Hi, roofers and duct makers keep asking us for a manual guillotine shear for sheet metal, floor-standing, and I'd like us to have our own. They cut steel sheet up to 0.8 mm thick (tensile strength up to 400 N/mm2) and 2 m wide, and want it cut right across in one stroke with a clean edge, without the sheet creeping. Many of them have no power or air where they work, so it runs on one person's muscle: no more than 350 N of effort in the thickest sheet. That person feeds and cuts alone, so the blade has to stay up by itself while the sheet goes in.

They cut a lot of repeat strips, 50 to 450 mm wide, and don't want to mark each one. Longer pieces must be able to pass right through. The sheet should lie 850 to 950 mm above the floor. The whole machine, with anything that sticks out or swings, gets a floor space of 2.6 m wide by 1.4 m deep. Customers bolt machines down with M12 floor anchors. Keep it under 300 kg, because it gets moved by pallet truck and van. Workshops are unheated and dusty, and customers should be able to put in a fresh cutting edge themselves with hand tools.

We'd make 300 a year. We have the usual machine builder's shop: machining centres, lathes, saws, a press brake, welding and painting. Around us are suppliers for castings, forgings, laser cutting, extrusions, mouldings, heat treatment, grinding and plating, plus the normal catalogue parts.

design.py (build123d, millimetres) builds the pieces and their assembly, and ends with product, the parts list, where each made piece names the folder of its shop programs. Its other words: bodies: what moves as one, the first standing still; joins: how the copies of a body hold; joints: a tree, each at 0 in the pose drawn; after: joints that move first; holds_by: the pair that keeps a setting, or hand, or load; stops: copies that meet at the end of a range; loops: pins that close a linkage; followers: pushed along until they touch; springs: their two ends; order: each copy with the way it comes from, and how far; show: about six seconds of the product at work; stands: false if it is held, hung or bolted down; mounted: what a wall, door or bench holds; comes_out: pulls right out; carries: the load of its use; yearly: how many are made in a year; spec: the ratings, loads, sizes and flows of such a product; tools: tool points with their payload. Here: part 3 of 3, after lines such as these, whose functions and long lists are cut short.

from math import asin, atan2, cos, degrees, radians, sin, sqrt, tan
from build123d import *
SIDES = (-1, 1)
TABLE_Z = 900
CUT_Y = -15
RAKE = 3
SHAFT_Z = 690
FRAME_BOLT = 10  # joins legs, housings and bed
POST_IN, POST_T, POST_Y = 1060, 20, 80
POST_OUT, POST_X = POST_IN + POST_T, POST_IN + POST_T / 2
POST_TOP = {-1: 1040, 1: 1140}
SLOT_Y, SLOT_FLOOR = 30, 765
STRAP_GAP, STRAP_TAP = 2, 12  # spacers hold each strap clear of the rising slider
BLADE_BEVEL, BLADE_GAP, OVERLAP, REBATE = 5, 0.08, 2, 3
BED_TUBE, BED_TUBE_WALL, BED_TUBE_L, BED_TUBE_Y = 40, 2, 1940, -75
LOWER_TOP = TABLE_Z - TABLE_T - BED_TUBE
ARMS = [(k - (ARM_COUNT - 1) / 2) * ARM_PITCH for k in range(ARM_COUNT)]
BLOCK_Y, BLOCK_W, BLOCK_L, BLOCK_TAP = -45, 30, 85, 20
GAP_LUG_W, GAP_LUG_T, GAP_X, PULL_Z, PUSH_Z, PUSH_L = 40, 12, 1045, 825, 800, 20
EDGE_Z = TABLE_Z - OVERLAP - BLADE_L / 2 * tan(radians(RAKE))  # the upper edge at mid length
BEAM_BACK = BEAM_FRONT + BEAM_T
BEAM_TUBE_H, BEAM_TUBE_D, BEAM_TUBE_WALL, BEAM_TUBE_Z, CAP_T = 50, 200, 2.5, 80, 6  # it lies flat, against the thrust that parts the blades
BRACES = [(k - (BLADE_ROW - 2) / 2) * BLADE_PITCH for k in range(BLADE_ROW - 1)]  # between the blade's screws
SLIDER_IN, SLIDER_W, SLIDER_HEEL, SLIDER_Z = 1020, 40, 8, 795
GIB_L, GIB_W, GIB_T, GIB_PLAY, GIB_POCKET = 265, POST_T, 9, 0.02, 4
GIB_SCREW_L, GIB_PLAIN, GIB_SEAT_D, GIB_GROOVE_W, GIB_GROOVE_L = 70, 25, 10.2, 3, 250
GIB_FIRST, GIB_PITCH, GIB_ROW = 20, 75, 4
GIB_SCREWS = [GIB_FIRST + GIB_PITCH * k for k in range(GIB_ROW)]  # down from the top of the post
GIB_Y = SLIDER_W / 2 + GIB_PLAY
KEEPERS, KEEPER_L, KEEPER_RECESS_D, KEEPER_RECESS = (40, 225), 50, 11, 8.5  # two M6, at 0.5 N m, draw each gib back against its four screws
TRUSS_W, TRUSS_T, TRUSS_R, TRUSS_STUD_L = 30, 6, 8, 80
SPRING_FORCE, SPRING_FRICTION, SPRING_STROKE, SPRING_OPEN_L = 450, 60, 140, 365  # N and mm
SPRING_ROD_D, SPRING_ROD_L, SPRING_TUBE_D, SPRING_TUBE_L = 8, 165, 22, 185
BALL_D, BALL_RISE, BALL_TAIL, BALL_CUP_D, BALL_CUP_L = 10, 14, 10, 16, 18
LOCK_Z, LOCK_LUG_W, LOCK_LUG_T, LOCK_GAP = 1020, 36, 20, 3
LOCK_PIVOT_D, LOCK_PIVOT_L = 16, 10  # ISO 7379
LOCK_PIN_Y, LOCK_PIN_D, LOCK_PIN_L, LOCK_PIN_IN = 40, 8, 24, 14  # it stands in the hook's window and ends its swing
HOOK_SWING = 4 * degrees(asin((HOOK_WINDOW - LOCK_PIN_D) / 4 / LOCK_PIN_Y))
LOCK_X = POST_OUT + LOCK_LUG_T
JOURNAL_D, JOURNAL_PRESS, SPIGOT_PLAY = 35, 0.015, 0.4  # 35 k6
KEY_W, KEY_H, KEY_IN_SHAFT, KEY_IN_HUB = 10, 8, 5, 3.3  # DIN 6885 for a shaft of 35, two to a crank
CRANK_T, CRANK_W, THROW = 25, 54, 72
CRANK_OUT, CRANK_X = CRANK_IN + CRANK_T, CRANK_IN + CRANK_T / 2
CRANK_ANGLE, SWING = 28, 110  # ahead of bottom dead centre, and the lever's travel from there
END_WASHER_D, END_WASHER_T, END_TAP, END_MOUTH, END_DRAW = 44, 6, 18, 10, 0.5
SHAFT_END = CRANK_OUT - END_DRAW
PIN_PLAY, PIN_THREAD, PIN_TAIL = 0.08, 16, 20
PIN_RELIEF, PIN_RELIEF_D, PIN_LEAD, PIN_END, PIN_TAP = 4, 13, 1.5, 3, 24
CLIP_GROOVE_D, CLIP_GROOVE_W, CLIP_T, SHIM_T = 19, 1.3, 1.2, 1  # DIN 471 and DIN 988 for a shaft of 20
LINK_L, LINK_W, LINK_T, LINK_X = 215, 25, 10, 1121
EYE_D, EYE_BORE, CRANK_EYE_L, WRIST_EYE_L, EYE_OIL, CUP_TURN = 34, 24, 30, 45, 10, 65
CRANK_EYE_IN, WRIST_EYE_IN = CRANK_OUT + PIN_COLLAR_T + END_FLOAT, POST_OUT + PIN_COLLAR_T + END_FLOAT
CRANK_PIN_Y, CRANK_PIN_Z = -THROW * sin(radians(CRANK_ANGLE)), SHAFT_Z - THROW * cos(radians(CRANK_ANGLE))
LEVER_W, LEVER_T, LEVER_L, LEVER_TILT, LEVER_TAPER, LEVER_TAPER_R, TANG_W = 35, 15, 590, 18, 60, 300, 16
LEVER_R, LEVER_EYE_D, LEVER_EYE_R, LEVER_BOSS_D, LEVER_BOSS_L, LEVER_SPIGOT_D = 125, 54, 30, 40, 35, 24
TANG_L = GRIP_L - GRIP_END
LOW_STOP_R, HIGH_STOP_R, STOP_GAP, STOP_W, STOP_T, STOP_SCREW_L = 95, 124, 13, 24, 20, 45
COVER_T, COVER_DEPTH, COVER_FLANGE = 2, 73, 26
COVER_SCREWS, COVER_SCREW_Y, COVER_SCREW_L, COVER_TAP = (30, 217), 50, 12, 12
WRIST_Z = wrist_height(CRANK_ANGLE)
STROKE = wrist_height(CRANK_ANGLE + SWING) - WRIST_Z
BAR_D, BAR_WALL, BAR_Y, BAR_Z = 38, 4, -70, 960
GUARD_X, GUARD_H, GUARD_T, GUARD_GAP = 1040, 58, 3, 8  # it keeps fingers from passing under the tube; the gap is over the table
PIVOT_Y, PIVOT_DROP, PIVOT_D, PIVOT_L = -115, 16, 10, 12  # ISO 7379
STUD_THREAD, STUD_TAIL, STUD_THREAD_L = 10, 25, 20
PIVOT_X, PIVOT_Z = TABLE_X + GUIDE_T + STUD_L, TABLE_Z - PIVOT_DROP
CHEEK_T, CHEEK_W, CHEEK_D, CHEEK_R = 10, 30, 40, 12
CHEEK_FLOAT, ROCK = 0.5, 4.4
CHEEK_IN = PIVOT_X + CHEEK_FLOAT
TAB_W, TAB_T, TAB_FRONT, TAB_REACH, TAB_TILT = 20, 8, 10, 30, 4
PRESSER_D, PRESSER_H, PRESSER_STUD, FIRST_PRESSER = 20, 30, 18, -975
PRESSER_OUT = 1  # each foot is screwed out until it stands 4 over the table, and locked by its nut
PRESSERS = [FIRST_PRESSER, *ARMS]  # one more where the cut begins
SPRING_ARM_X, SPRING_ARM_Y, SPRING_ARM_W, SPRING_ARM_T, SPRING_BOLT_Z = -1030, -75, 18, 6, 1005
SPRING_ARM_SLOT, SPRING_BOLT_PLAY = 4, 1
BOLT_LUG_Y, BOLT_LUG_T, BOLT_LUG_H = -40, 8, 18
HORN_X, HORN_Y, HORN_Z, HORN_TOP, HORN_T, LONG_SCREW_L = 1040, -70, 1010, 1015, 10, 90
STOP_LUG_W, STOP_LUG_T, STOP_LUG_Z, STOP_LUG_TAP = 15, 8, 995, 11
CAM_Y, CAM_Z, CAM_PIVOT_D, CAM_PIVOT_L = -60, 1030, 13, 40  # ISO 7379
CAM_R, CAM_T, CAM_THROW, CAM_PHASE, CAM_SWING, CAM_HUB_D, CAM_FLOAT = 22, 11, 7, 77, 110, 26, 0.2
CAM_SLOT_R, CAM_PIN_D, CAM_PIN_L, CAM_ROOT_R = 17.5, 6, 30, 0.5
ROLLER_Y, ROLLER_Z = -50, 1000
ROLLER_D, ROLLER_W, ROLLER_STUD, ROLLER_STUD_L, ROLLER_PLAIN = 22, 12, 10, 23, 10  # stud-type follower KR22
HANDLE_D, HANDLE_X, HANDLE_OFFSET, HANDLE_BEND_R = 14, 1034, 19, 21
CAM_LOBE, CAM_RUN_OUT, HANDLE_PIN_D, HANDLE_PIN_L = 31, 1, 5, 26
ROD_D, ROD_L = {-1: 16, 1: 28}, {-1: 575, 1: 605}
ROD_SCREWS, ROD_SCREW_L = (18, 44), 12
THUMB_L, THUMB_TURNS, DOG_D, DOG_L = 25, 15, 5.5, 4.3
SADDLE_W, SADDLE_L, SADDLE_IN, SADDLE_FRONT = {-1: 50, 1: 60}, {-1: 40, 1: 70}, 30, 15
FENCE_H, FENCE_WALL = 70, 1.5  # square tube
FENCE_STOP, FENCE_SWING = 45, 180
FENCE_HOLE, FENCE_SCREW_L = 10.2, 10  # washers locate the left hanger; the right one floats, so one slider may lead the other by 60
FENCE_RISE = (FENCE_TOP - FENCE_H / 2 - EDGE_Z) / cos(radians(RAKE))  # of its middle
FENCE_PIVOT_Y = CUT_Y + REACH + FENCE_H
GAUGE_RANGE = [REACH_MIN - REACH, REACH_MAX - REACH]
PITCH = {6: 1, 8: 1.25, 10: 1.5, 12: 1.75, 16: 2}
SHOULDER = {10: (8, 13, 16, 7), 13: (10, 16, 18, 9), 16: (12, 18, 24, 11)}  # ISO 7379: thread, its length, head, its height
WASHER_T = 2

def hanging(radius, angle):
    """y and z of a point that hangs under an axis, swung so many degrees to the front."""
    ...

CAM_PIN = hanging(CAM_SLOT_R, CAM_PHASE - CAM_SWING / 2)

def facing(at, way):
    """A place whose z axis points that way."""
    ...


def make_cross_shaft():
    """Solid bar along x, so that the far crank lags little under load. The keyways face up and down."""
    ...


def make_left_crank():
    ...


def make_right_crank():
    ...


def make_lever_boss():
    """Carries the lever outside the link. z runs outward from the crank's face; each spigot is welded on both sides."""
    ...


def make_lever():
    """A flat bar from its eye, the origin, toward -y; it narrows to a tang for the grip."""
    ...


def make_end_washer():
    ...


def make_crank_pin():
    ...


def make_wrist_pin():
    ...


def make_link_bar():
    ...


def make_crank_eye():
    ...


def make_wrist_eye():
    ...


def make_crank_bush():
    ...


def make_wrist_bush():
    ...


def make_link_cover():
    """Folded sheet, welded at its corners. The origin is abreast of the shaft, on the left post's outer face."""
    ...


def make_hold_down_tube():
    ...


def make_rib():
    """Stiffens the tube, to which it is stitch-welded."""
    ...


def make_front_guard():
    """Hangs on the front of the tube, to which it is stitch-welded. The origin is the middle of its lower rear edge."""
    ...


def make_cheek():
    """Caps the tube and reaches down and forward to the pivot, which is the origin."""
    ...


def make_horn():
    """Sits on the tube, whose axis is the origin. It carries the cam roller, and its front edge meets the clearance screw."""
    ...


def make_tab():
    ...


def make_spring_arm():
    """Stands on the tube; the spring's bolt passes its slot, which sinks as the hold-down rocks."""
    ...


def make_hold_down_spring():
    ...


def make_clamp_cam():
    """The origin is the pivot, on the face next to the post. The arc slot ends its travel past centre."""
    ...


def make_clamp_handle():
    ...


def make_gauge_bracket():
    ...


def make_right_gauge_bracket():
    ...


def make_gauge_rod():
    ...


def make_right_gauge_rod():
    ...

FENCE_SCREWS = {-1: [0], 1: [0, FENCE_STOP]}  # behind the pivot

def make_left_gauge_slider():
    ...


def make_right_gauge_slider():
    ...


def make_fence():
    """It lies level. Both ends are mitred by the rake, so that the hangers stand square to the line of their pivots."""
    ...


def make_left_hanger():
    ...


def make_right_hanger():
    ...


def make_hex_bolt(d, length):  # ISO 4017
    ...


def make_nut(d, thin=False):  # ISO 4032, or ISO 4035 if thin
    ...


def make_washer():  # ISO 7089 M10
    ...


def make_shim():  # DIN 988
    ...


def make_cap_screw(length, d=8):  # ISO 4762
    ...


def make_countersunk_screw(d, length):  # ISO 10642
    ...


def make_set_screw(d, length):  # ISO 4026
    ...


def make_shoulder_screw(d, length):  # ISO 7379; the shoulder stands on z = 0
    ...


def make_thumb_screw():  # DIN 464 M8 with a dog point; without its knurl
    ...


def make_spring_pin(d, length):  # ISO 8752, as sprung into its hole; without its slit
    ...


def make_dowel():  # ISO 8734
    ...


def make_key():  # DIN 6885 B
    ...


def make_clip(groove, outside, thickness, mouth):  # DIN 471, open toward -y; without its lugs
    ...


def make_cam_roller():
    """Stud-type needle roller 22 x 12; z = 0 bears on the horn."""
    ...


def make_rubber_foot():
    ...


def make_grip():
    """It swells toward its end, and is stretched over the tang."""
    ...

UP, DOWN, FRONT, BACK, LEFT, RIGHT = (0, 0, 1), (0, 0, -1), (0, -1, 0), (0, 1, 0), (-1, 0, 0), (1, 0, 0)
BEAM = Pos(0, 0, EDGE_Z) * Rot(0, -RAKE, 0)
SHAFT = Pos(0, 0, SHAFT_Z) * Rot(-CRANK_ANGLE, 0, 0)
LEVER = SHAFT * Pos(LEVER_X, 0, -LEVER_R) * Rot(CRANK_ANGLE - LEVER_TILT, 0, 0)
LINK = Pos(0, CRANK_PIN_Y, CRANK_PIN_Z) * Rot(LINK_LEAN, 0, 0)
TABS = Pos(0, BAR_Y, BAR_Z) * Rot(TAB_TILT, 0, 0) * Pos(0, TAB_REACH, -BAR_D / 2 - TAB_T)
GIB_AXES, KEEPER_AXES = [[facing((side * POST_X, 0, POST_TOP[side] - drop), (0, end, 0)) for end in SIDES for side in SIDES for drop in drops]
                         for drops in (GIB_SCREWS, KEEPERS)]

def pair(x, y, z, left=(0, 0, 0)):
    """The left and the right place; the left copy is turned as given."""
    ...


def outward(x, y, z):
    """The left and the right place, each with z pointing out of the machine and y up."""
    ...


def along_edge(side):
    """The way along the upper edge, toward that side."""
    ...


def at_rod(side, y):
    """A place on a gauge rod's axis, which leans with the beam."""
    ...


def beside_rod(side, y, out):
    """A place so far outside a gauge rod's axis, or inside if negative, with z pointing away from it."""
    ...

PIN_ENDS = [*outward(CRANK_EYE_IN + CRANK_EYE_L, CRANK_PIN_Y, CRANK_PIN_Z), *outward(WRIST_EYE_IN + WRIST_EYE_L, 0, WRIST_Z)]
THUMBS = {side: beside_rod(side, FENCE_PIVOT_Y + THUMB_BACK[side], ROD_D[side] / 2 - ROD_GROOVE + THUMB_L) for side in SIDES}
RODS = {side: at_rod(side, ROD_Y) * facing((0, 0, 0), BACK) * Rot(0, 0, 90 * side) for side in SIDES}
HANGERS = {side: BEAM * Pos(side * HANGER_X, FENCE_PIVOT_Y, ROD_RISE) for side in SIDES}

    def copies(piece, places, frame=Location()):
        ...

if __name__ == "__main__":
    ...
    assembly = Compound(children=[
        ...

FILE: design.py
        *copies(make_hex_bolt(10, GIB_SCREW_L), [a * Pos(0, 0, GIB_Y + GIB_T - GIB_POCKET + GIB_SCREW_L) for a in GIB_AXES]),  # Gib screw
        *copies(make_nut(10, thin=True), [a * Pos(0, 0, POST_Y) for a in GIB_AXES]),  # Gib nut
        *copies(make_cap_screw(KEEPER_L, 6), [a * Pos(0, 0, POST_Y - KEEPER_RECESS) for a in KEEPER_AXES]),  # Keeper screw
        SHAFT * make_cross_shaft(),  # Cross shaft-1
        *copies(make_key(), [Rot(turn, 0, 0) * place for turn in (0, 180) for place in pair(CRANK_X, 0, KEY_IN_SHAFT - JOURNAL_D / 2)], SHAFT),  # Key
        SHAFT * Pos(-CRANK_X, 0, 0) * make_left_crank(),  # Left crank-1
        SHAFT * Pos(CRANK_X, 0, 0) * make_right_crank(),  # Right crank-1
        *copies(make_end_washer(), outward(CRANK_OUT, 0, 0), SHAFT),  # End washer
        *copies(make_countersunk_screw(8, 20), outward(CRANK_OUT + END_WASHER_T, 0, 0), SHAFT),  # End screw
        SHAFT * facing((CRANK_OUT, 0, -LEVER_R), RIGHT) * make_lever_boss(),  # Lever boss-1
        LEVER * make_lever(),  # Lever-1
        LEVER * facing((0, TANG_L - LEVER_L, 0), FRONT) * make_grip(),  # Grip-1
        *copies(make_crank_pin(), outward(CRANK_OUT, 0, -THROW), SHAFT),  # Crank pin
        *copies(make_wrist_pin(), outward(POST_OUT, 0, WRIST_Z)),  # Wrist pin
        *copies(make_link_bar(), pair(LINK_X, 0, 0), LINK),  # Link bar
        *copies(make_crank_eye(), outward(CRANK_EYE_IN, 0, 0), LINK * Rot(CUP_TURN, 0, 0)),  # Crank eye
        *copies(make_crank_bush(), outward(CRANK_EYE_IN, 0, 0), LINK * Rot(CUP_TURN, 0, 0)),  # Crank bush
        *copies(make_wrist_eye(), outward(WRIST_EYE_IN, 0, LINK_L), LINK),  # Wrist eye
        *copies(make_wrist_bush(), outward(WRIST_EYE_IN, 0, LINK_L), LINK),  # Wrist bush
        *copies(make_shim(), PIN_ENDS),  # Shim
        *copies(make_clip(CLIP_GROOVE_D, 25, CLIP_T, 3), [end * Pos(0, 0, SHIM_T) for end in PIN_ENDS]),  # Circlip
        Pos(-POST_OUT, 0, SHAFT_Z) * make_link_cover(),  # Link cover-1
        *copies(make_cap_screw(COVER_SCREW_L, 6), [facing((-POST_OUT - COVER_T, COVER_SCREW_Y, SHAFT_Z + z), LEFT) for z in COVER_SCREWS]),  # Cover screw
        facing((-CHEEK_IN, BAR_Y, BAR_Z), RIGHT) * make_hold_down_tube(),  # Hold down tube-1
        Pos(0, BAR_Y, BAR_Z + BAR_D / 2) * make_rib(),  # Rib-1
        Pos(0, BAR_Y - BAR_D / 2, TABLE_Z + GUARD_GAP) * make_front_guard(),  # Front guard-1
        *copies(make_cheek(), pair(CHEEK_IN + CHEEK_T / 2, PIVOT_Y, PIVOT_Z)),  # Cheek
        Pos(HORN_X, BAR_Y, BAR_Z) * make_horn(),  # Horn-1
        *copies(make_tab(), [Pos(x, 0, 0) for x in PRESSERS], TABS),  # Tab
        *copies(make_rubber_foot(), [Pos(x, 0, -PRESSER_OUT) for x in PRESSERS], TABS),  # Rubber foot
        *copies(make_nut(6), [Pos(x, 0, TAB_T) for x in PRESSERS], TABS),  # Foot nut
        *copies(make_shoulder_screw(PIVOT_D, PIVOT_L), outward(PIVOT_X, PIVOT_Y, PIVOT_Z)),  # Pivot screw
        Pos(SPRING_ARM_X, SPRING_ARM_Y, SPRING_BOLT_Z) * make_spring_arm(),  # Spring arm-1
        facing((SPRING_ARM_X, BOLT_LUG_Y, SPRING_BOLT_Z), FRONT) * make_hold_down_spring(),  # Hold down spring-1
        facing((SPRING_ARM_X, SPRING_ARM_Y - SPRING_ARM_T - SPRING_BOLT_PLAY, SPRING_BOLT_Z), FRONT) * make_hex_bolt(8, 55),  # Spring bolt-1
        facing((SPRING_ARM_X, BOLT_LUG_Y + BOLT_LUG_T, SPRING_BOLT_Z), BACK) * make_nut(8, thin=True),  # Lock nut-1
        facing((HORN_X, HORN_Y - LONG_SCREW_L, HORN_Z), FRONT) * make_hex_bolt(8, LONG_SCREW_L),  # Clearance screw-1
        facing((HORN_X, -POST_Y - STOP_LUG_T, HORN_Z), FRONT) * make_nut(8, thin=True),  # Lock nut-2
        facing((HORN_X + HORN_T / 2, ROLLER_Y, ROLLER_Z), RIGHT) * make_cam_roller(),  # Cam roller-1
        facing((HORN_X - HORN_T / 2, ROLLER_Y, ROLLER_Z), LEFT) * make_washer(),  # Roller washer-1
        facing((HORN_X - HORN_T / 2 - WASHER_T, ROLLER_Y, ROLLER_Z), LEFT) * make_nut(10, thin=True),  # Roller nut-1
        Pos(POST_IN - CAM_FLOAT, CAM_Y, CAM_Z) * make_clamp_cam(),  # Clamp cam-1
        Pos(HANDLE_X, CAM_Y + HANDLE_OFFSET, CAM_Z) * make_clamp_handle(),  # Clamp handle-1
        facing((POST_IN, CAM_Y, CAM_Z), LEFT) * make_shoulder_screw(CAM_PIVOT_D, CAM_PIVOT_L),  # Cam screw-1
        facing((POST_OUT, CAM_Y + CAM_PIN[0], CAM_Z + CAM_PIN[1]), LEFT) * make_dowel(),  # Cam stop pin-1
        facing((HANDLE_X - HANDLE_PIN_L / 2, CAM_Y + HANDLE_OFFSET, CAM_Z), RIGHT) * make_spring_pin(HANDLE_PIN_D, HANDLE_PIN_L),  # Handle pin-1
        at_rod(-1, BEAM_BACK) * make_gauge_bracket(),  # Gauge bracket-1
        at_rod(1, BEAM_BACK) * make_right_gauge_bracket(),  # Right gauge bracket-1
        RODS[-1] * make_gauge_rod(),  # Gauge rod-1
        RODS[1] * make_right_gauge_rod(),  # Right gauge rod-1
        *copies(make_set_screw(8, ROD_SCREW_L), [beside_rod(side, BEAM_BACK + y, -ROD_D[side] / 2 - ROD_SCREW_L) for side in SIDES for y in ROD_SCREWS]),  # Rod screw
        at_rod(-1, FENCE_PIVOT_Y) * make_left_gauge_slider(),  # Left gauge slider-1
        at_rod(1, FENCE_PIVOT_Y) * make_right_gauge_slider(),  # Right gauge slider-1
        *copies(make_thumb_screw(), THUMBS.values()),  # Thumb screw
        BEAM * Pos(0, FENCE_PIVOT_Y - FENCE_H / 2, FENCE_RISE) * Rot(0, RAKE, 0) * make_fence(),  # Fence-1
        HANGERS[-1] * make_left_hanger(),  # Left hanger-1
        HANGERS[1] * make_right_hanger(),  # Right hanger-1
        *copies(make_washer(), [HANGERS[-1] * place for place in outward(FENCE_SCREW_L / 2 - WASHER_T, 0, 0)]),  # Fence washer
        *copies(make_shoulder_screw(PIVOT_D, FENCE_SCREW_L), [beside_rod(side, FENCE_PIVOT_Y + y, -SADDLE_IN) for side in SIDES for y in FENCE_SCREWS[side]]),  # Fence screw
    ])


# ======== Product. Link pins, pivot and ball studs, and keeper, set, end and shoulder screws go in with thread locker.
YELLOW, RED, ZINC, BLACK = "#e9a51c paint", "#64292b paint", "zinc steel", "blackened steel"
S235, S355, BRONZE = "mild steel S235", "structural steel S355", "bronze CuSn12"


def made(names, material=S235, finish=YELLOW, **more):
    return {name: {"folder": name.lower().replace(" ", "_"), "material": material, "finish": finish, **more} for name in names.split(", ")}


def thread(male, d, pitch, start, end):
    return [{"male": male, "d": d, "pitch": pitch, "from": start, "to": end}]


def shoulder_screw(d, length, grams, finish=BLACK):
    size, tail, *_ = SHOULDER[d]
    return {"bought": f"shoulder screw ISO 7379 {d} x {length}, M{size}", "material": "alloy steel 42CrMo4", "finish": finish, "grams": grams,
            "threads": thread(True, size, PITCH[size], [0, 0, 0], [0, 0, -tail])}


def gib_threads(side):
    heights = [POST_TOP[side] - SHAFT_Z - drop for drop in GIB_SCREWS]
    return [t for end in SIDES for z in heights for t in thread(False, 10, 1.5, [0, end * (POST_Y - GIB_PLAIN), z], [0, end * SLOT_Y, z])]


def each(name, last=2, first=1):
    return [f"{name}-{k}" for k in range(first, last + 1)]


def put(names, way=None, travel=60):
    return {"put": [names] if isinstance(names, str) else names, **({"from": way, "travel": travel} if way else {})}


def group(name, *steps):
    return {"group": name, "steps": list(steps)}


def welds(piece, *others):
    return [[other, piece, "weld"] for other in others]  # MAG fillets


ENDS = ((1, "Left", LEFT, RIGHT), (2, "Right", RIGHT, LEFT))  # copy number, name, the way out, the way in


def end_joins(n, hand, out, inward):
    corners, rims, plate, web_plate = (2 * n - 1, 2 * n), each(f"{hand} rim"), f"{hand} upright-1", f"{hand} web-1"
    return [
        *[join for k in corners for join in welds(f"Leg-{k}", f"Rung-{n}", f"Foot-{k}", f"Leg pad-{k}")],
        *welds(f"Sole-{n}", web_plate, *rims),
        *welds(web_plate, plate, *rims),
        *welds(plate, *rims, f"{hand} shelf-1", *[f"{name}-{n}" for name in ("Bearing boss", "Gap lug", "Spring seat")]),
        *welds(f"{hand} shelf-1", f"Gap lug-{n}", f"Gusset-{n}"),
        *welds(f"Gap lug-{n}", f"Gusset-{n}"),
        *welds(f"Boss rib-{n}", plate, f"Bearing boss-{n}"),
        *welds(f"Bed block-{n}", "Lower plate-1", "Table plate-1"),
        *welds(f"{hand} slider-1", "Beam plate-1", f"Tube cap-{n}", f"Spring lug-{n}"),
        *welds(f"Tube cap-{n}", "Beam tube-1"),
        *welds("Fence-1", f"{hand} hanger-1"),
        *welds(f"Link bar-{n}", f"Crank eye-{n}", f"Wrist eye-{n}"),
        [f"Circlip-{n}", f"Crank pin-{n}", "snap"],
        [f"Circlip-{n + 2}", f"Wrist pin-{n}", "snap"],
        [f"Gas spring rod-{n}", f"Ball stud-{n}", "snap"],
        [f"Gas spring tube-{n}", f"Ball stud-{n + 2}", "snap"],
        [f"Bearing inner ring-{n}", "Cross shaft-1", "press"],
        [f"Crank bush-{n}", f"Crank eye-{n}", "press"],
        [f"Wrist bush-{n}", f"Wrist eye-{n}", "press"],
    ]


def stand_steps(n, hand, out, inward):
    front, rear = 2 * n - 1, 2 * n
    lugs = put("Spring bolt lug-1", inward) if n == 1 else put([*each("Stop block"), "Lock lug-1"], out)
    return [
        group(f"{hand} legs", put(f"Rung-{n}"), put(f"Leg-{front}", FRONT), put(f"Leg-{rear}", BACK),
              put(each("Foot", rear, front), DOWN), put(each("Leg pad", rear, front), UP)),
        group(f"{hand} housing", put(f"Sole-{n}"), put(f"{hand} web-1", UP), put(f"{hand} upright-1", inward),
              put(f"{hand} rim-1", BACK), put(f"{hand} rim-2", FRONT), put(f"Bearing boss-{n}", out),
              put([f"{hand} shelf-1", f"Spring seat-{n}", f"Boss rib-{n}"], inward), put(f"Gap lug-{n}", inward, 120), put(f"Gusset-{n}", inward, 120),
              lugs),
        group(f"{hand} stand", put(f"@{hand} legs"), put(f"@{hand} housing", UP),
              put(each("Leg washer", rear, front), UP, 30), put(each("Leg bolt", rear, front), UP, 30)),
        group(f"{hand} link", put(f"Link bar-{n}"), put(f"Crank eye-{n}", DOWN), put(f"Wrist eye-{n}", UP),
              put([f"Crank bush-{n}", f"Wrist bush-{n}"], out, 70)),
    ]


def drive_steps(n, hand, out, inward):
    return [
        put([f"Key-{n}", f"Key-{n + 2}"], out), put("Left crank-1" if n == 1 else "@lever crank", out),
        put(f"End washer-{n}", out), put(f"End screw-{n}", out), put([f"Crank pin-{n}", f"Wrist pin-{n}"], out),
        put(f"@{hand} link", out, 150), put([f"Shim-{n}", f"Shim-{n + 2}"], out), put([f"Circlip-{n}", f"Circlip-{n + 2}"], out),
    ]


def gib_steps(n, way):
    """The front or the rear gibs: each is hung on its screws' tips and drawn fast."""
    def batch(name, count):
        return each(name, n * count, (n - 1) * count + 1)

    return [put(batch("Gib nut", 2 * GIB_ROW), way), put(batch("Gib screw", 2 * GIB_ROW), way, 80),
            {"put": batch("Gib", 2), "path": [[0, -way[1] * GIB_T, 0], [0, 0, 300]]}, put(batch("Keeper screw", 2 * len(KEEPERS)), way)]


LEVER_WAY = (0, *hanging(1, LEVER_TILT + 90))
STOP_WAYS = ((0, *hanging(1, CRANK_ANGLE - 90)), (0, *hanging(1, CRANK_ANGLE + SWING + 90)))
SHEET_T, SHEAR_STRENGTH = 0.8, 320  # the thickest sheet, in steel of 400 N/mm2
CUT_FORCE = round(SHEET_T**2 * SHEAR_STRENGTH / 2 / tan(radians(RAKE)))  # N
BEARING = {"bought": "spherical plain bearing GE 35 UK-2RS, 35 x 55 x 25, PTFE-lined", "material": "bearing steel 100Cr6", "finish": "steel"}
GAS_SPRING = {"bought": f"gas spring {SPRING_ROD_D}/{SPRING_TUBE_D} with ball cups, {SPRING_FORCE} N, stroke {SPRING_STROKE}, open length {SPRING_OPEN_L}, "
                        f"progression 1.2, with friction brake of {SPRING_FRICTION} N", "material": "steel C45"}
GAUGE_BRACKETS, GAUGE_RODS = ["Gauge bracket-1", "Right gauge bracket-1"], ["Gauge rod-1", "Right gauge rod-1"]
GAUGE_FREE = {"left lock": 180, "right lock": 180}

product = {
    "name": "Hand-lever guillotine shear 2000 x 0.8",
    "yearly": 300,
    "pieces": {
        **made("Leg, Rung, Foot, Leg pad, Sole, Left web, Right web, Left rim, Right rim, Strap"),
        **made("Boss rib, Left shelf, Right shelf, Gusset, Gap lug, Spring seat, Lock lug, Gauge bracket, Right gauge bracket, Link cover"),
        **made("Apron, Table plate, Lower plate, Bed tube, Arm, Beam plate, Beam tube, Truss bar, Truss pad"),
        **made("Tube cap, Spring lug, Link bar, Fence, Left hanger, Right hanger, Keel, Blade filler, Beam brace"),
        **made("End washer", "steel C45"),
        **made("Bearing boss, Cross shaft, Lever boss, Lever, Crank eye, Wrist eye", S355),
        **made("Side guide, Hold down tube, Rib, Front guard, Cheek, Horn, Tab, Spring arm", finish=RED),
        **made("Clamp handle, Lock hook", S355, RED),
        **made("Clamp cam", "case-hardening steel 16MnCr5", RED),
        **made("Crank bush, Wrist bush, Gib", BRONZE, "bronze"),
        **made("Blade", "tool steel O1", "steel"),
        **made("Hold down spring", "spring steel", ZINC),
        **made("Gauge rod, Right gauge rod", "steel C45", ZINC),
        **made("Pivot stud", "steel C45", RED, threads=thread(True, STUD_THREAD, 1.5, [0, 0, -STUD_TAIL], [0, 0, STUD_THREAD_L - STUD_TAIL])),
        **made("Bed block", threads=thread(False, STUD_THREAD, 1.5, *[[side * BLOCK_W / 2, PIVOT_Y - BLOCK_Y, PIVOT_Z - LOWER_TOP] for side in SIDES])),
        **made("Rating plate", "aluminium 5052-H32", "aluminium"),
        **made("Left gauge slider, Right gauge slider", "aluminium 6061-T6", "aluminium"),
        **made("Left upright", threads=gib_threads(-1)),
        **made("Right upright", threads=gib_threads(1)),
        **made("Stop block", threads=thread(False, 10, 1.5, [0, 0, 0], [0, 0, STOP_T])),
        **made("Spring bolt lug", threads=thread(False, 8, 1.25, [0, 0, 0], [0, BOLT_LUG_T, 0])),
        **made("Stop lug", threads=thread(False, 8, 1.25, [0, 0, 0], [0, -STOP_LUG_T, 0])),

        **made("Left slider", S355, threads=thread(False, PIN_THREAD, 2, [0, 0, WRIST_Z - SLIDER_Z], [PIN_TAP, 0, WRIST_Z - SLIDER_Z])),
        **made("Right slider", S355, threads=thread(False, PIN_THREAD, 2, [0, 0, WRIST_Z - SLIDER_Z], [-PIN_TAP, 0, WRIST_Z - SLIDER_Z])),
        **made("Left crank, Right crank", S355, threads=thread(False, PIN_THREAD, 2, [-CRANK_T / 2, 0, -THROW], [CRANK_T / 2, 0, -THROW])),
        **made("Crank pin, Wrist pin", "alloy steel 42CrMo4", threads=thread(True, PIN_THREAD, 2, [0, 0, -PIN_RELIEF], [0, 0, -PIN_TAIL])),
        "Leg bolt": {"bought": f"ISO4017 M{FRAME_BOLT}x20", "finish": YELLOW},
        "Leg washer": {"bought": f"ISO7089 M{FRAME_BOLT}", "finish": YELLOW},
        "Stop screw": {"bought": f"ISO4017 M10x{STOP_SCREW_L}"},
        "Lug screw": {"bought": "ISO4762 M8x16", "finish": YELLOW},
        "Stop nut": {"bought": "ISO4032 M10"},
        "Guide screw": {"bought": "ISO4017 M8x25", "finish": BLACK},
        "Bed bolt": {"bought": f"ISO4017 M{FRAME_BOLT}x35"},
        "Bed washer": {"bought": f"ISO7089 M{FRAME_BOLT}", "finish": YELLOW},
        "Shelf bolt": {"bought": f"ISO4017 M{FRAME_BOLT}x20", "finish": YELLOW},
        "Pull screw": {"bought": "ISO4762 M8x30", "finish": YELLOW},
        "Push screw": {"bought": f"ISO4762 M8x{PUSH_L}", "finish": YELLOW},
        "Blade screw": {"bought": "ISO7380 M10x16", "finish": BLACK},
        "Truss stud": {"bought": f"ROD M12x{TRUSS_STUD_L}"},
        "Truss nut": {"bought": "ISO4032 M12"},
        "Strap screw": {"bought": "ISO4017 M8x20", "finish": YELLOW},
        "Strap spacer": {"bought": f"washer ISO 8738 8 x 15 x {STRAP_GAP}", "material": "steel DC01", "finish": YELLOW, "grams": 2},
        "Bearing outer ring": {**BEARING, "grams": 120},
        "Bearing inner ring": {**BEARING, "grams": 110},
        "Gas spring tube": {**GAS_SPRING, "finish": "black paint", "grams": 190},
        "Gas spring rod": {**GAS_SPRING, "finish": BLACK, "grams": 85},
        "Ball stud": {"bought": f"ball stud {BALL_D} for gas springs, M8 x {BALL_TAIL}", "material": "bolt steel 23MnB4", "finish": ZINC, "grams": 13,
                      "threads": thread(True, 8, 1.25, [0, 0, 0], [0, 0, -BALL_TAIL])},
        "Lock screw": shoulder_screw(LOCK_PIVOT_D, LOCK_PIVOT_L, 66),
        "Lock pin": {"bought": f"spring pin ISO 8752 {LOCK_PIN_D} x {LOCK_PIN_L}", "material": "spring steel", "finish": BLACK, "grams": 5.7},
        "Keeper screw": {"bought": f"ISO4762 M6x{KEEPER_L}", "finish": YELLOW},
        "Cover screw": {"bought": f"ISO4762 M6x{COVER_SCREW_L}"},
        "Gib screw": {"bought": f"ISO4017 M10x{GIB_SCREW_L}", "finish": YELLOW},
        "Gib nut": {"bought": "ISO4035 M10", "finish": YELLOW},
        "Key": {"bought": f"parallel key DIN 6885 B {KEY_W} x {KEY_H} x {CRANK_T}", "material": "steel C45", "finish": "steel", "grams": 16},
        "End screw": {"bought": "ISO10642 M8x20", "finish": YELLOW},
        "Grip": {"bought": "push-on rubber grip for flat bar 16 x 15", "material": "rubber", "finish": "black rubber", "grams": 45},
        "Shim": {"bought": "shim washer DIN 988 20 x 28 x 1", "material": "steel DC01", "finish": YELLOW, "grams": 2.4},
        "Circlip": {"bought": "circlip DIN 471 20 x 1.2", "material": "spring steel", "finish": YELLOW, "grams": 1.5},
        "Rubber foot": {"bought": "rubber buffer 20 x 30 with stud M6 x 18", "material": "rubber NBR", "finish": "black rubber", "grams": 15,
                        "threads": thread(True, 6, 1, [0, 0, 0], [0, 0, PRESSER_STUD])},  # the stud and its plate are steel
        "Foot nut": {"bought": "ISO4032 M6"},
        "Pivot screw": shoulder_screw(PIVOT_D, PIVOT_L, 21),
        "Spring bolt": {"bought": "ISO4017 M8x55"},
        "Lock nut": {"bought": "ISO4035 M8"},
        "Clearance screw": {"bought": f"ISO4017 M8x{LONG_SCREW_L}", "finish": YELLOW},
        "Cam roller": {"bought": "stud-type needle cam follower KR22, M10 x 1", "material": "bearing steel 100Cr6", "finish": "steel", "grams": 45,
                       "threads": thread(True, ROLLER_STUD, 1, [0, 0, -ROLLER_PLAIN], [0, 0, -ROLLER_STUD_L])},
        "Roller washer": {"bought": "ISO7089 M10"},
        "Roller nut": {"bought": "ISO4035 M10x1"},
        "Cam screw": shoulder_screw(CAM_PIVOT_D, CAM_PIVOT_L, 68, ZINC),
        "Cam stop pin": {"bought": f"hardened dowel pin ISO 8734 {CAM_PIN_D} x {CAM_PIN_L}", "material": "bearing steel 100Cr6", "finish": "steel", "grams": 6.6},
        "Handle pin": {"bought": f"spring pin ISO 8752 {HANDLE_PIN_D} x {HANDLE_PIN_L}", "material": "spring steel", "finish": BLACK, "grams": 2.5},
        "Rod screw": {"bought": f"ISO4026 M8x{ROD_SCREW_L}"},
        "Thumb screw": {"bought": f"knurled thumb screw DIN 464 M8 x {THUMB_L}, with long dog point ISO 4753", "material": "free-cutting steel 11SMnPb30",
                        "finish": ZINC, "grams": 60, "threads": thread(True, 8, 1.25, [0, 0, 0], [0, 0, DOG_L - THUMB_L])},
        "Fence screw": shoulder_screw(PIVOT_D, FENCE_SCREW_L, 20),
        "Fence washer": {"bought": "ISO7089 M10"},
    },
    "bodies": {
        "frame": ["Apron-1"],
        "shaft": ["Cross shaft-1", "Left crank-1", "Right crank-1", "Lever boss-1", "Lever-1", "Grip-1", *each("Key", 4),
                  *[c for name in ("Bearing inner ring", "End washer", "End screw", "Crank pin", "Shim", "Circlip") for c in each(name)]],
        **{f"{hand.lower()} link": [f"{name}-{n}" for name in ("Link bar", "Crank eye", "Crank bush", "Wrist eye", "Wrist bush")] for n, hand, *_ in ENDS},
        "beam": ["Beam plate-1", "Beam tube-1", "Left slider-1", "Right slider-1", "Rating plate-1", "Blade-2", *each("Blade screw", 20, 11),
                 "Truss bar-1", "Truss pad-1", "Truss stud-1", *each("Truss nut", 3), "Blade filler-1", *each("Beam brace", len(BRACES)),
                 *[c for name in ("Tube cap", "Spring lug", "Gas spring tube", "Wrist pin") for c in each(name)], *GAUGE_BRACKETS, *GAUGE_RODS, *each("Rod screw", 4),
                 *each("Ball stud", 4, 3), *each("Shim", 4, 3), *each("Circlip", 4, 3)],
        "lock hook": ["Lock hook-1"],
        "hold down": ["Hold down tube-1", "Rib-1", "Front guard-1", *each("Cheek"), "Horn-1", "Spring arm-1", "Cam roller-1", "Roller washer-1", "Roller nut-1",
                      *[c for name in ("Tab", "Rubber foot", "Foot nut") for c in each(name, len(PRESSERS))]],
        "handle": ["Clamp cam-1", "Clamp handle-1", "Handle pin-1"],
        "gauge": ["Left gauge slider-1", "Right gauge slider-1", *each("Fence screw", 3), *each("Fence washer")],
        "fence": ["Fence-1", "Left hanger-1", "Right hanger-1"],
        **{f"{hand.lower()} thumb screw": [f"Thumb screw-{n}"] for n, hand, *_ in ENDS},
    },
    "joins": [
        *[join for end in ENDS for join in end_joins(*end)],
        *welds("Left upright-1", "Spring bolt lug-1"),
        *welds("Right upright-1", "Stop block-2", "Lock lug-1"),
        *welds("Right web-1", "Stop block-1"),
        *welds("Lower plate-1", "Apron-1", "Bed tube-1", "Keel-1", *each("Arm", len(ARMS))),
        *welds("Table plate-1", "Apron-1", "Bed tube-1", *each("Arm", len(ARMS))),
        *welds("Beam tube-1", "Beam plate-1", "Truss pad-1", "Truss bar-1", *each("Beam brace", len(BRACES))),
        *welds("Beam plate-1", "Blade filler-1", *GAUGE_BRACKETS, *each("Beam brace", len(BRACES))),
        *welds("Lever boss-1", "Right crank-1", "Lever-1"),
        *welds("Hold down tube-1", "Rib-1", "Front guard-1", *each("Cheek"), "Horn-1", "Spring arm-1", *each("Tab", len(PRESSERS))),
        ["Handle pin-1", "Clamp cam-1", "press"],
        ["Handle pin-1", "Clamp handle-1", "press"],
        ["Rating plate-1", "Beam plate-1", "glue"],
        ["Grip-1", "Lever-1", "press"],
        ["Cam stop pin-1", "Right upright-1", "press"],
        ["Lock pin-1", "Lock lug-1", "press"],
    ],
    "joints": [  # the setting screws of gibs, stops, bed, truss and feet stand as set and locked
        {"name": "lever", "type": "hinge", "on": "frame", "moves": "shaft", "at": [0, 0, SHAFT_Z], "axis": LEFT, "range": [0, SWING],
         "after": {"beam lock": HOOK_SWING}, "holds_by": ["Gas spring tube-2", "Gas spring rod-2"]},
        *[{"name": f"{hand.lower()} crank pin", "type": "hinge", "on": "shaft", "moves": f"{hand.lower()} link",
           "at": [out[0] * LINK_X, CRANK_PIN_Y, CRANK_PIN_Z], "axis": RIGHT} for n, hand, out, _ in ENDS],
        {"name": "stroke", "type": "slide", "on": "frame", "moves": "beam", "at": [0, 0, WRIST_Z], "axis": UP, "range": [0, STROKE]},
        {"name": "beam lock", "type": "hinge", "on": "frame", "moves": "lock hook", "at": [LOCK_X + LOCK_PIVOT_L / 2, 0, LOCK_Z], "axis": RIGHT,
         "range": [0, HOOK_SWING], "holds_by": "hand"},
        {"name": "clamp", "type": "hinge", "on": "frame", "moves": "handle", "at": [HANDLE_X, CAM_Y, CAM_Z], "axis": RIGHT, "range": [0, CAM_SWING]},
        {"name": "hold down", "type": "hinge", "on": "frame", "moves": "hold down", "at": [0, PIVOT_Y, PIVOT_Z], "axis": LEFT, "range": [0, ROCK]},
        {"name": "back gauge", "type": "slide", "on": "beam", "moves": "gauge", "at": at_rod(1, FENCE_PIVOT_Y).position, "axis": BACK, "range": GAUGE_RANGE,
         "after": GAUGE_FREE, "holds_by": ["Thumb screw-2", "Right gauge rod-1"]},
        {"name": "fence swing", "type": "hinge", "on": "gauge", "moves": "fence", "at": HANGERS[1].position, "axis": along_edge(-1), "range": [0, FENCE_SWING],
         "after": {"back gauge": GAUGE_RANGE[1]}, "holds_by": "hand"},  # past centre its weight keeps it on either stop
        *[{"name": f"{hand.lower()} lock", "type": "screw", "on": "gauge", "moves": f"{hand.lower()} thumb screw",
           "at": THUMBS[out[0]].position, "axis": along_edge(out[0]), "pitch": PITCH[8],
           "range": [0, 360 * THUMB_TURNS], "comes_out": True} for n, hand, out, _ in ENDS],
    ],
    "loops": [{"between": [f"{hand.lower()} link", "beam"], "at": [out[0] * LINK_X, 0, WRIST_Z], "axis": RIGHT} for n, hand, out, _ in ENDS],
    "followers": [{"joint": "hold down", "between": ["Cam roller-1", "Clamp cam-1"], "toward": -1}],
    "stops": [
        {"joint": "lever", "at": 0, "between": ["Right crank-1", "Stop screw-1"]},
        {"joint": "lever", "at": SWING, "between": ["Right crank-1", "Stop screw-2"]},
        {"joint": "clamp", "at": 0, "between": ["Clamp cam-1", "Cam stop pin-1"]},
        {"joint": "clamp", "at": CAM_SWING, "between": ["Clamp cam-1", "Cam stop pin-1"]},
        {"joint": "hold down", "at": 0, "between": ["Horn-1", "Clearance screw-1"]},
        *[{"joint": "back gauge", "at": at, "between": ["Thumb screw-2", "Right gauge rod-1"]} for at in GAUGE_RANGE],
        *[{"joint": "fence swing", "at": at, "between": ["Right hanger-1", "Fence screw-3"]} for at in (0, FENCE_SWING)],
        *[{"joint": "beam lock", "at": at, "between": ["Lock hook-1", "Lock pin-1"]} for at in (0, HOOK_SWING)],
    ],
    "springs": [
        {"copy": "Hold down spring-1", "from": ["frame", [SPRING_ARM_X, BOLT_LUG_Y, SPRING_BOLT_Z]], "to": ["hold down", [SPRING_ARM_X, SPRING_ARM_Y, SPRING_BOLT_Z]]},
    ],
    "order": [
        *[step for end in ENDS for step in stand_steps(*end)],
        group("lever crank", put("Right crank-1"), put("Lever boss-1", RIGHT), put("Lever-1", RIGHT)),
        # The bed is welded face down on a flat fixture, apron first: that fillet lies under the table, and none on its face.
        group("bed", put("Table plate-1"), put("Apron-1", BACK), put("Bed tube-1", DOWN), put(each("Bed block"), DOWN), put("Lower plate-1", FRONT, 120),
              put(each("Arm", len(ARMS)), FRONT), put("Keel-1", DOWN), put("Blade-1", BACK), put(each("Blade screw", 10), BACK),
              *[put(names, out) for n, _, out, _ in ENDS for names in (f"Side guide-{n}", [f"Guide screw-{n}", f"Pivot stud-{n}"])]),
        group("box", put("Beam tube-1"), put("Tube cap-1", LEFT), put("Tube cap-2", RIGHT)),
        group("beam", put("Beam plate-1"), put("Left slider-1", LEFT), put("Right slider-1", RIGHT),
              put("Blade filler-1", FRONT), put([*each("Spring lug"), *GAUGE_BRACKETS], BACK), put("@box", BACK), put(each("Beam brace", len(BRACES)), DOWN),
              put("Truss pad-1", BACK), put("Truss bar-1", BACK),
              put(each("Truss nut"), UP), put("Truss stud-1", BACK, 100), put("Truss nut-3", BACK),
              put(["Blade-2", "Rating plate-1"], FRONT), put(each("Blade screw", 20, 11), FRONT)),
        group("hold down", put("Hold down tube-1"), put(["Rib-1", "Spring arm-1", "Horn-1"], UP), put("Front guard-1", FRONT), put(each("Tab", len(PRESSERS)), DOWN),
              put("Cheek-1", LEFT), put("Cheek-2", RIGHT), put(each("Rubber foot", len(PRESSERS)), (0, *hanging(1, -TAB_TILT))),
              put(each("Foot nut", len(PRESSERS)), (0, *hanging(-1, -TAB_TILT))),
              put("Cam roller-1", RIGHT), put("Roller washer-1", LEFT), put("Roller nut-1", LEFT)),
        group("handle", put("Clamp cam-1"), put("Clamp handle-1", UP), put("Handle pin-1", LEFT)),
        put("@Left stand"), put("Cross shaft-1", RIGHT, 120), put("@bed", RIGHT, 200), put("@Right stand", RIGHT, 200),
        put(each("Bed washer"), DOWN, 20), put(each("Bed bolt"), DOWN, 45),
        put(each("Bed washer", 4, 3), FRONT), {"put": each("Shelf bolt"), "path": [[0, 0, 24], [0, -60, 0]]},
        put([*each("Pull screw"), *each("Push screw")], FRONT, 120),
        *[put([f"Bearing outer ring-{n}", f"Bearing inner ring-{n}"], out) for n, _, out, _ in ENDS],
        *gib_steps(1, FRONT), *gib_steps(2, BACK), put("@beam", UP, 400),
        *[put(each(name, 2 * n, 2 * n - 1) if name != "Strap" else f"Strap-{n}", out) for n, _, out, _ in ENDS for name in ("Strap spacer", "Strap", "Strap screw")],
        put(each("Ball stud", 4), BACK, 30),
        *[{"put": [f"Gas spring tube-{n}", f"Gas spring rod-{n}"], "path": [[0, 14, 0], [7 * inward[0], 0, 0], [0, BEAM_TUBE_D, 0]]}
          for n, _, _, inward in ENDS],  # while the beam still hangs from the hoist
        *[put(f"{name}-{n}", way, 50) for n, way in enumerate(STOP_WAYS, 1) for name in ("Stop nut", "Stop screw")],
        *[step for end in ENDS for step in drive_steps(*end)],
        put("Link cover-1", LEFT, 100), put(each("Cover screw"), LEFT),
        put("Grip-1", LEVER_WAY, 150), put("Lock pin-1", RIGHT), put("Lock hook-1", RIGHT), put("Lock screw-1", RIGHT),
        put("@hold down", FRONT, 400), put("Pivot screw-1", LEFT), put("Pivot screw-2", RIGHT),
        put("Hold down spring-1", UP), put("Lock nut-1", UP), put("Spring bolt-1", FRONT, 70),
        put("@handle", UP, 150), put("Cam screw-1", LEFT), put("Cam stop pin-1", RIGHT),
        put("Stop lug-1", FRONT), put("Lug screw-1", FRONT), put("Lock nut-2", FRONT), put("Clearance screw-1", FRONT),
        put(GAUGE_RODS, BACK, 220), put(["Left gauge slider-1", "Right gauge slider-1"], BACK, 300),
        *[step for n, _, out, inward in ENDS for step in (put(each("Rod screw", 2 * n, 2 * n - 1), along_edge(inward[0]), 20), put(f"Thumb screw-{n}", along_edge(out[0]), 30))],
        group("fence", put("Fence-1"), put("Left hanger-1", LEFT), put("Right hanger-1", RIGHT)),
        put("@fence", DOWN), put(each("Fence washer"), BACK), put("Fence screw-1", along_edge(1), 30), put(each("Fence screw", 3, 2), along_edge(-1), 30),
    ],
    "show": [
        {"move": {"lever": SWING / 2, "beam lock": HOOK_SWING, **GAUGE_FREE}, "seconds": 0.6},
        {"move": {"lever": SWING}, "seconds": 0.6},
        {"move": {"beam lock": 0, "back gauge": GAUGE_RANGE[1]}, "seconds": 0.7},
        {"move": {"fence swing": FENCE_SWING}, "seconds": 0.8},
        {"move": {"fence swing": 0, "left lock": 0, "right lock": 0}, "seconds": 0.7},
        {"move": {"clamp": CAM_SWING}, "seconds": 0.7},
        {"move": {"beam lock": HOOK_SWING}, "seconds": 0.3},
        {"move": {"lever": 0}, "seconds": 1.5},
        {"move": {"clamp": 0, "beam lock": 0}, "seconds": 0.6},
    ],
    "tools": [{"on": "Table plate-1", "at": [0, BED_TUBE_Y, TABLE_Z], "payload_kg": 16},  # a sheet of 2,000 x 1,250 x 0.8
              {"on": "Blade-2", "at": [0, CUT_Y + BLADE_GAP, EDGE_Z], "payload_kg": 0}],
    "carries": [{"on": ["Table plate-1"], "newtons": 500}],
    "stands": False,
    "mounted": each("Foot", 4),
    "spec": {
        "size": [2320, 1330, 1250],
        "grams": 259000,
        "mates": [*[["Cross shaft-1", "keyed shaft 35", [out[0] * SHAFT_END, 0, SHAFT_Z], out] for _, _, out, _ in ENDS],
                  ["Left crank-1", "keyed hub 35"], ["Right crank-1", "keyed hub 35"]],
        "work": [{"drive": "lever", "by": "arm", "out": "stroke", "travel": int(STROKE), "newtons": CUT_FORCE}],  # with sharp blades at most 300 N on the grip, at radius 580
        "loads": [{"on": "Blade-1", "newtons": CUT_FORCE, "way": DOWN, "at": [0, CUT_Y, TABLE_Z]},
                  {"on": "Blade-2", "newtons": CUT_FORCE, "way": UP, "at": [0, CUT_Y + BLADE_GAP, EDGE_Z]},
                  {"joint": "lever", "newtons": 400}],
    },
}
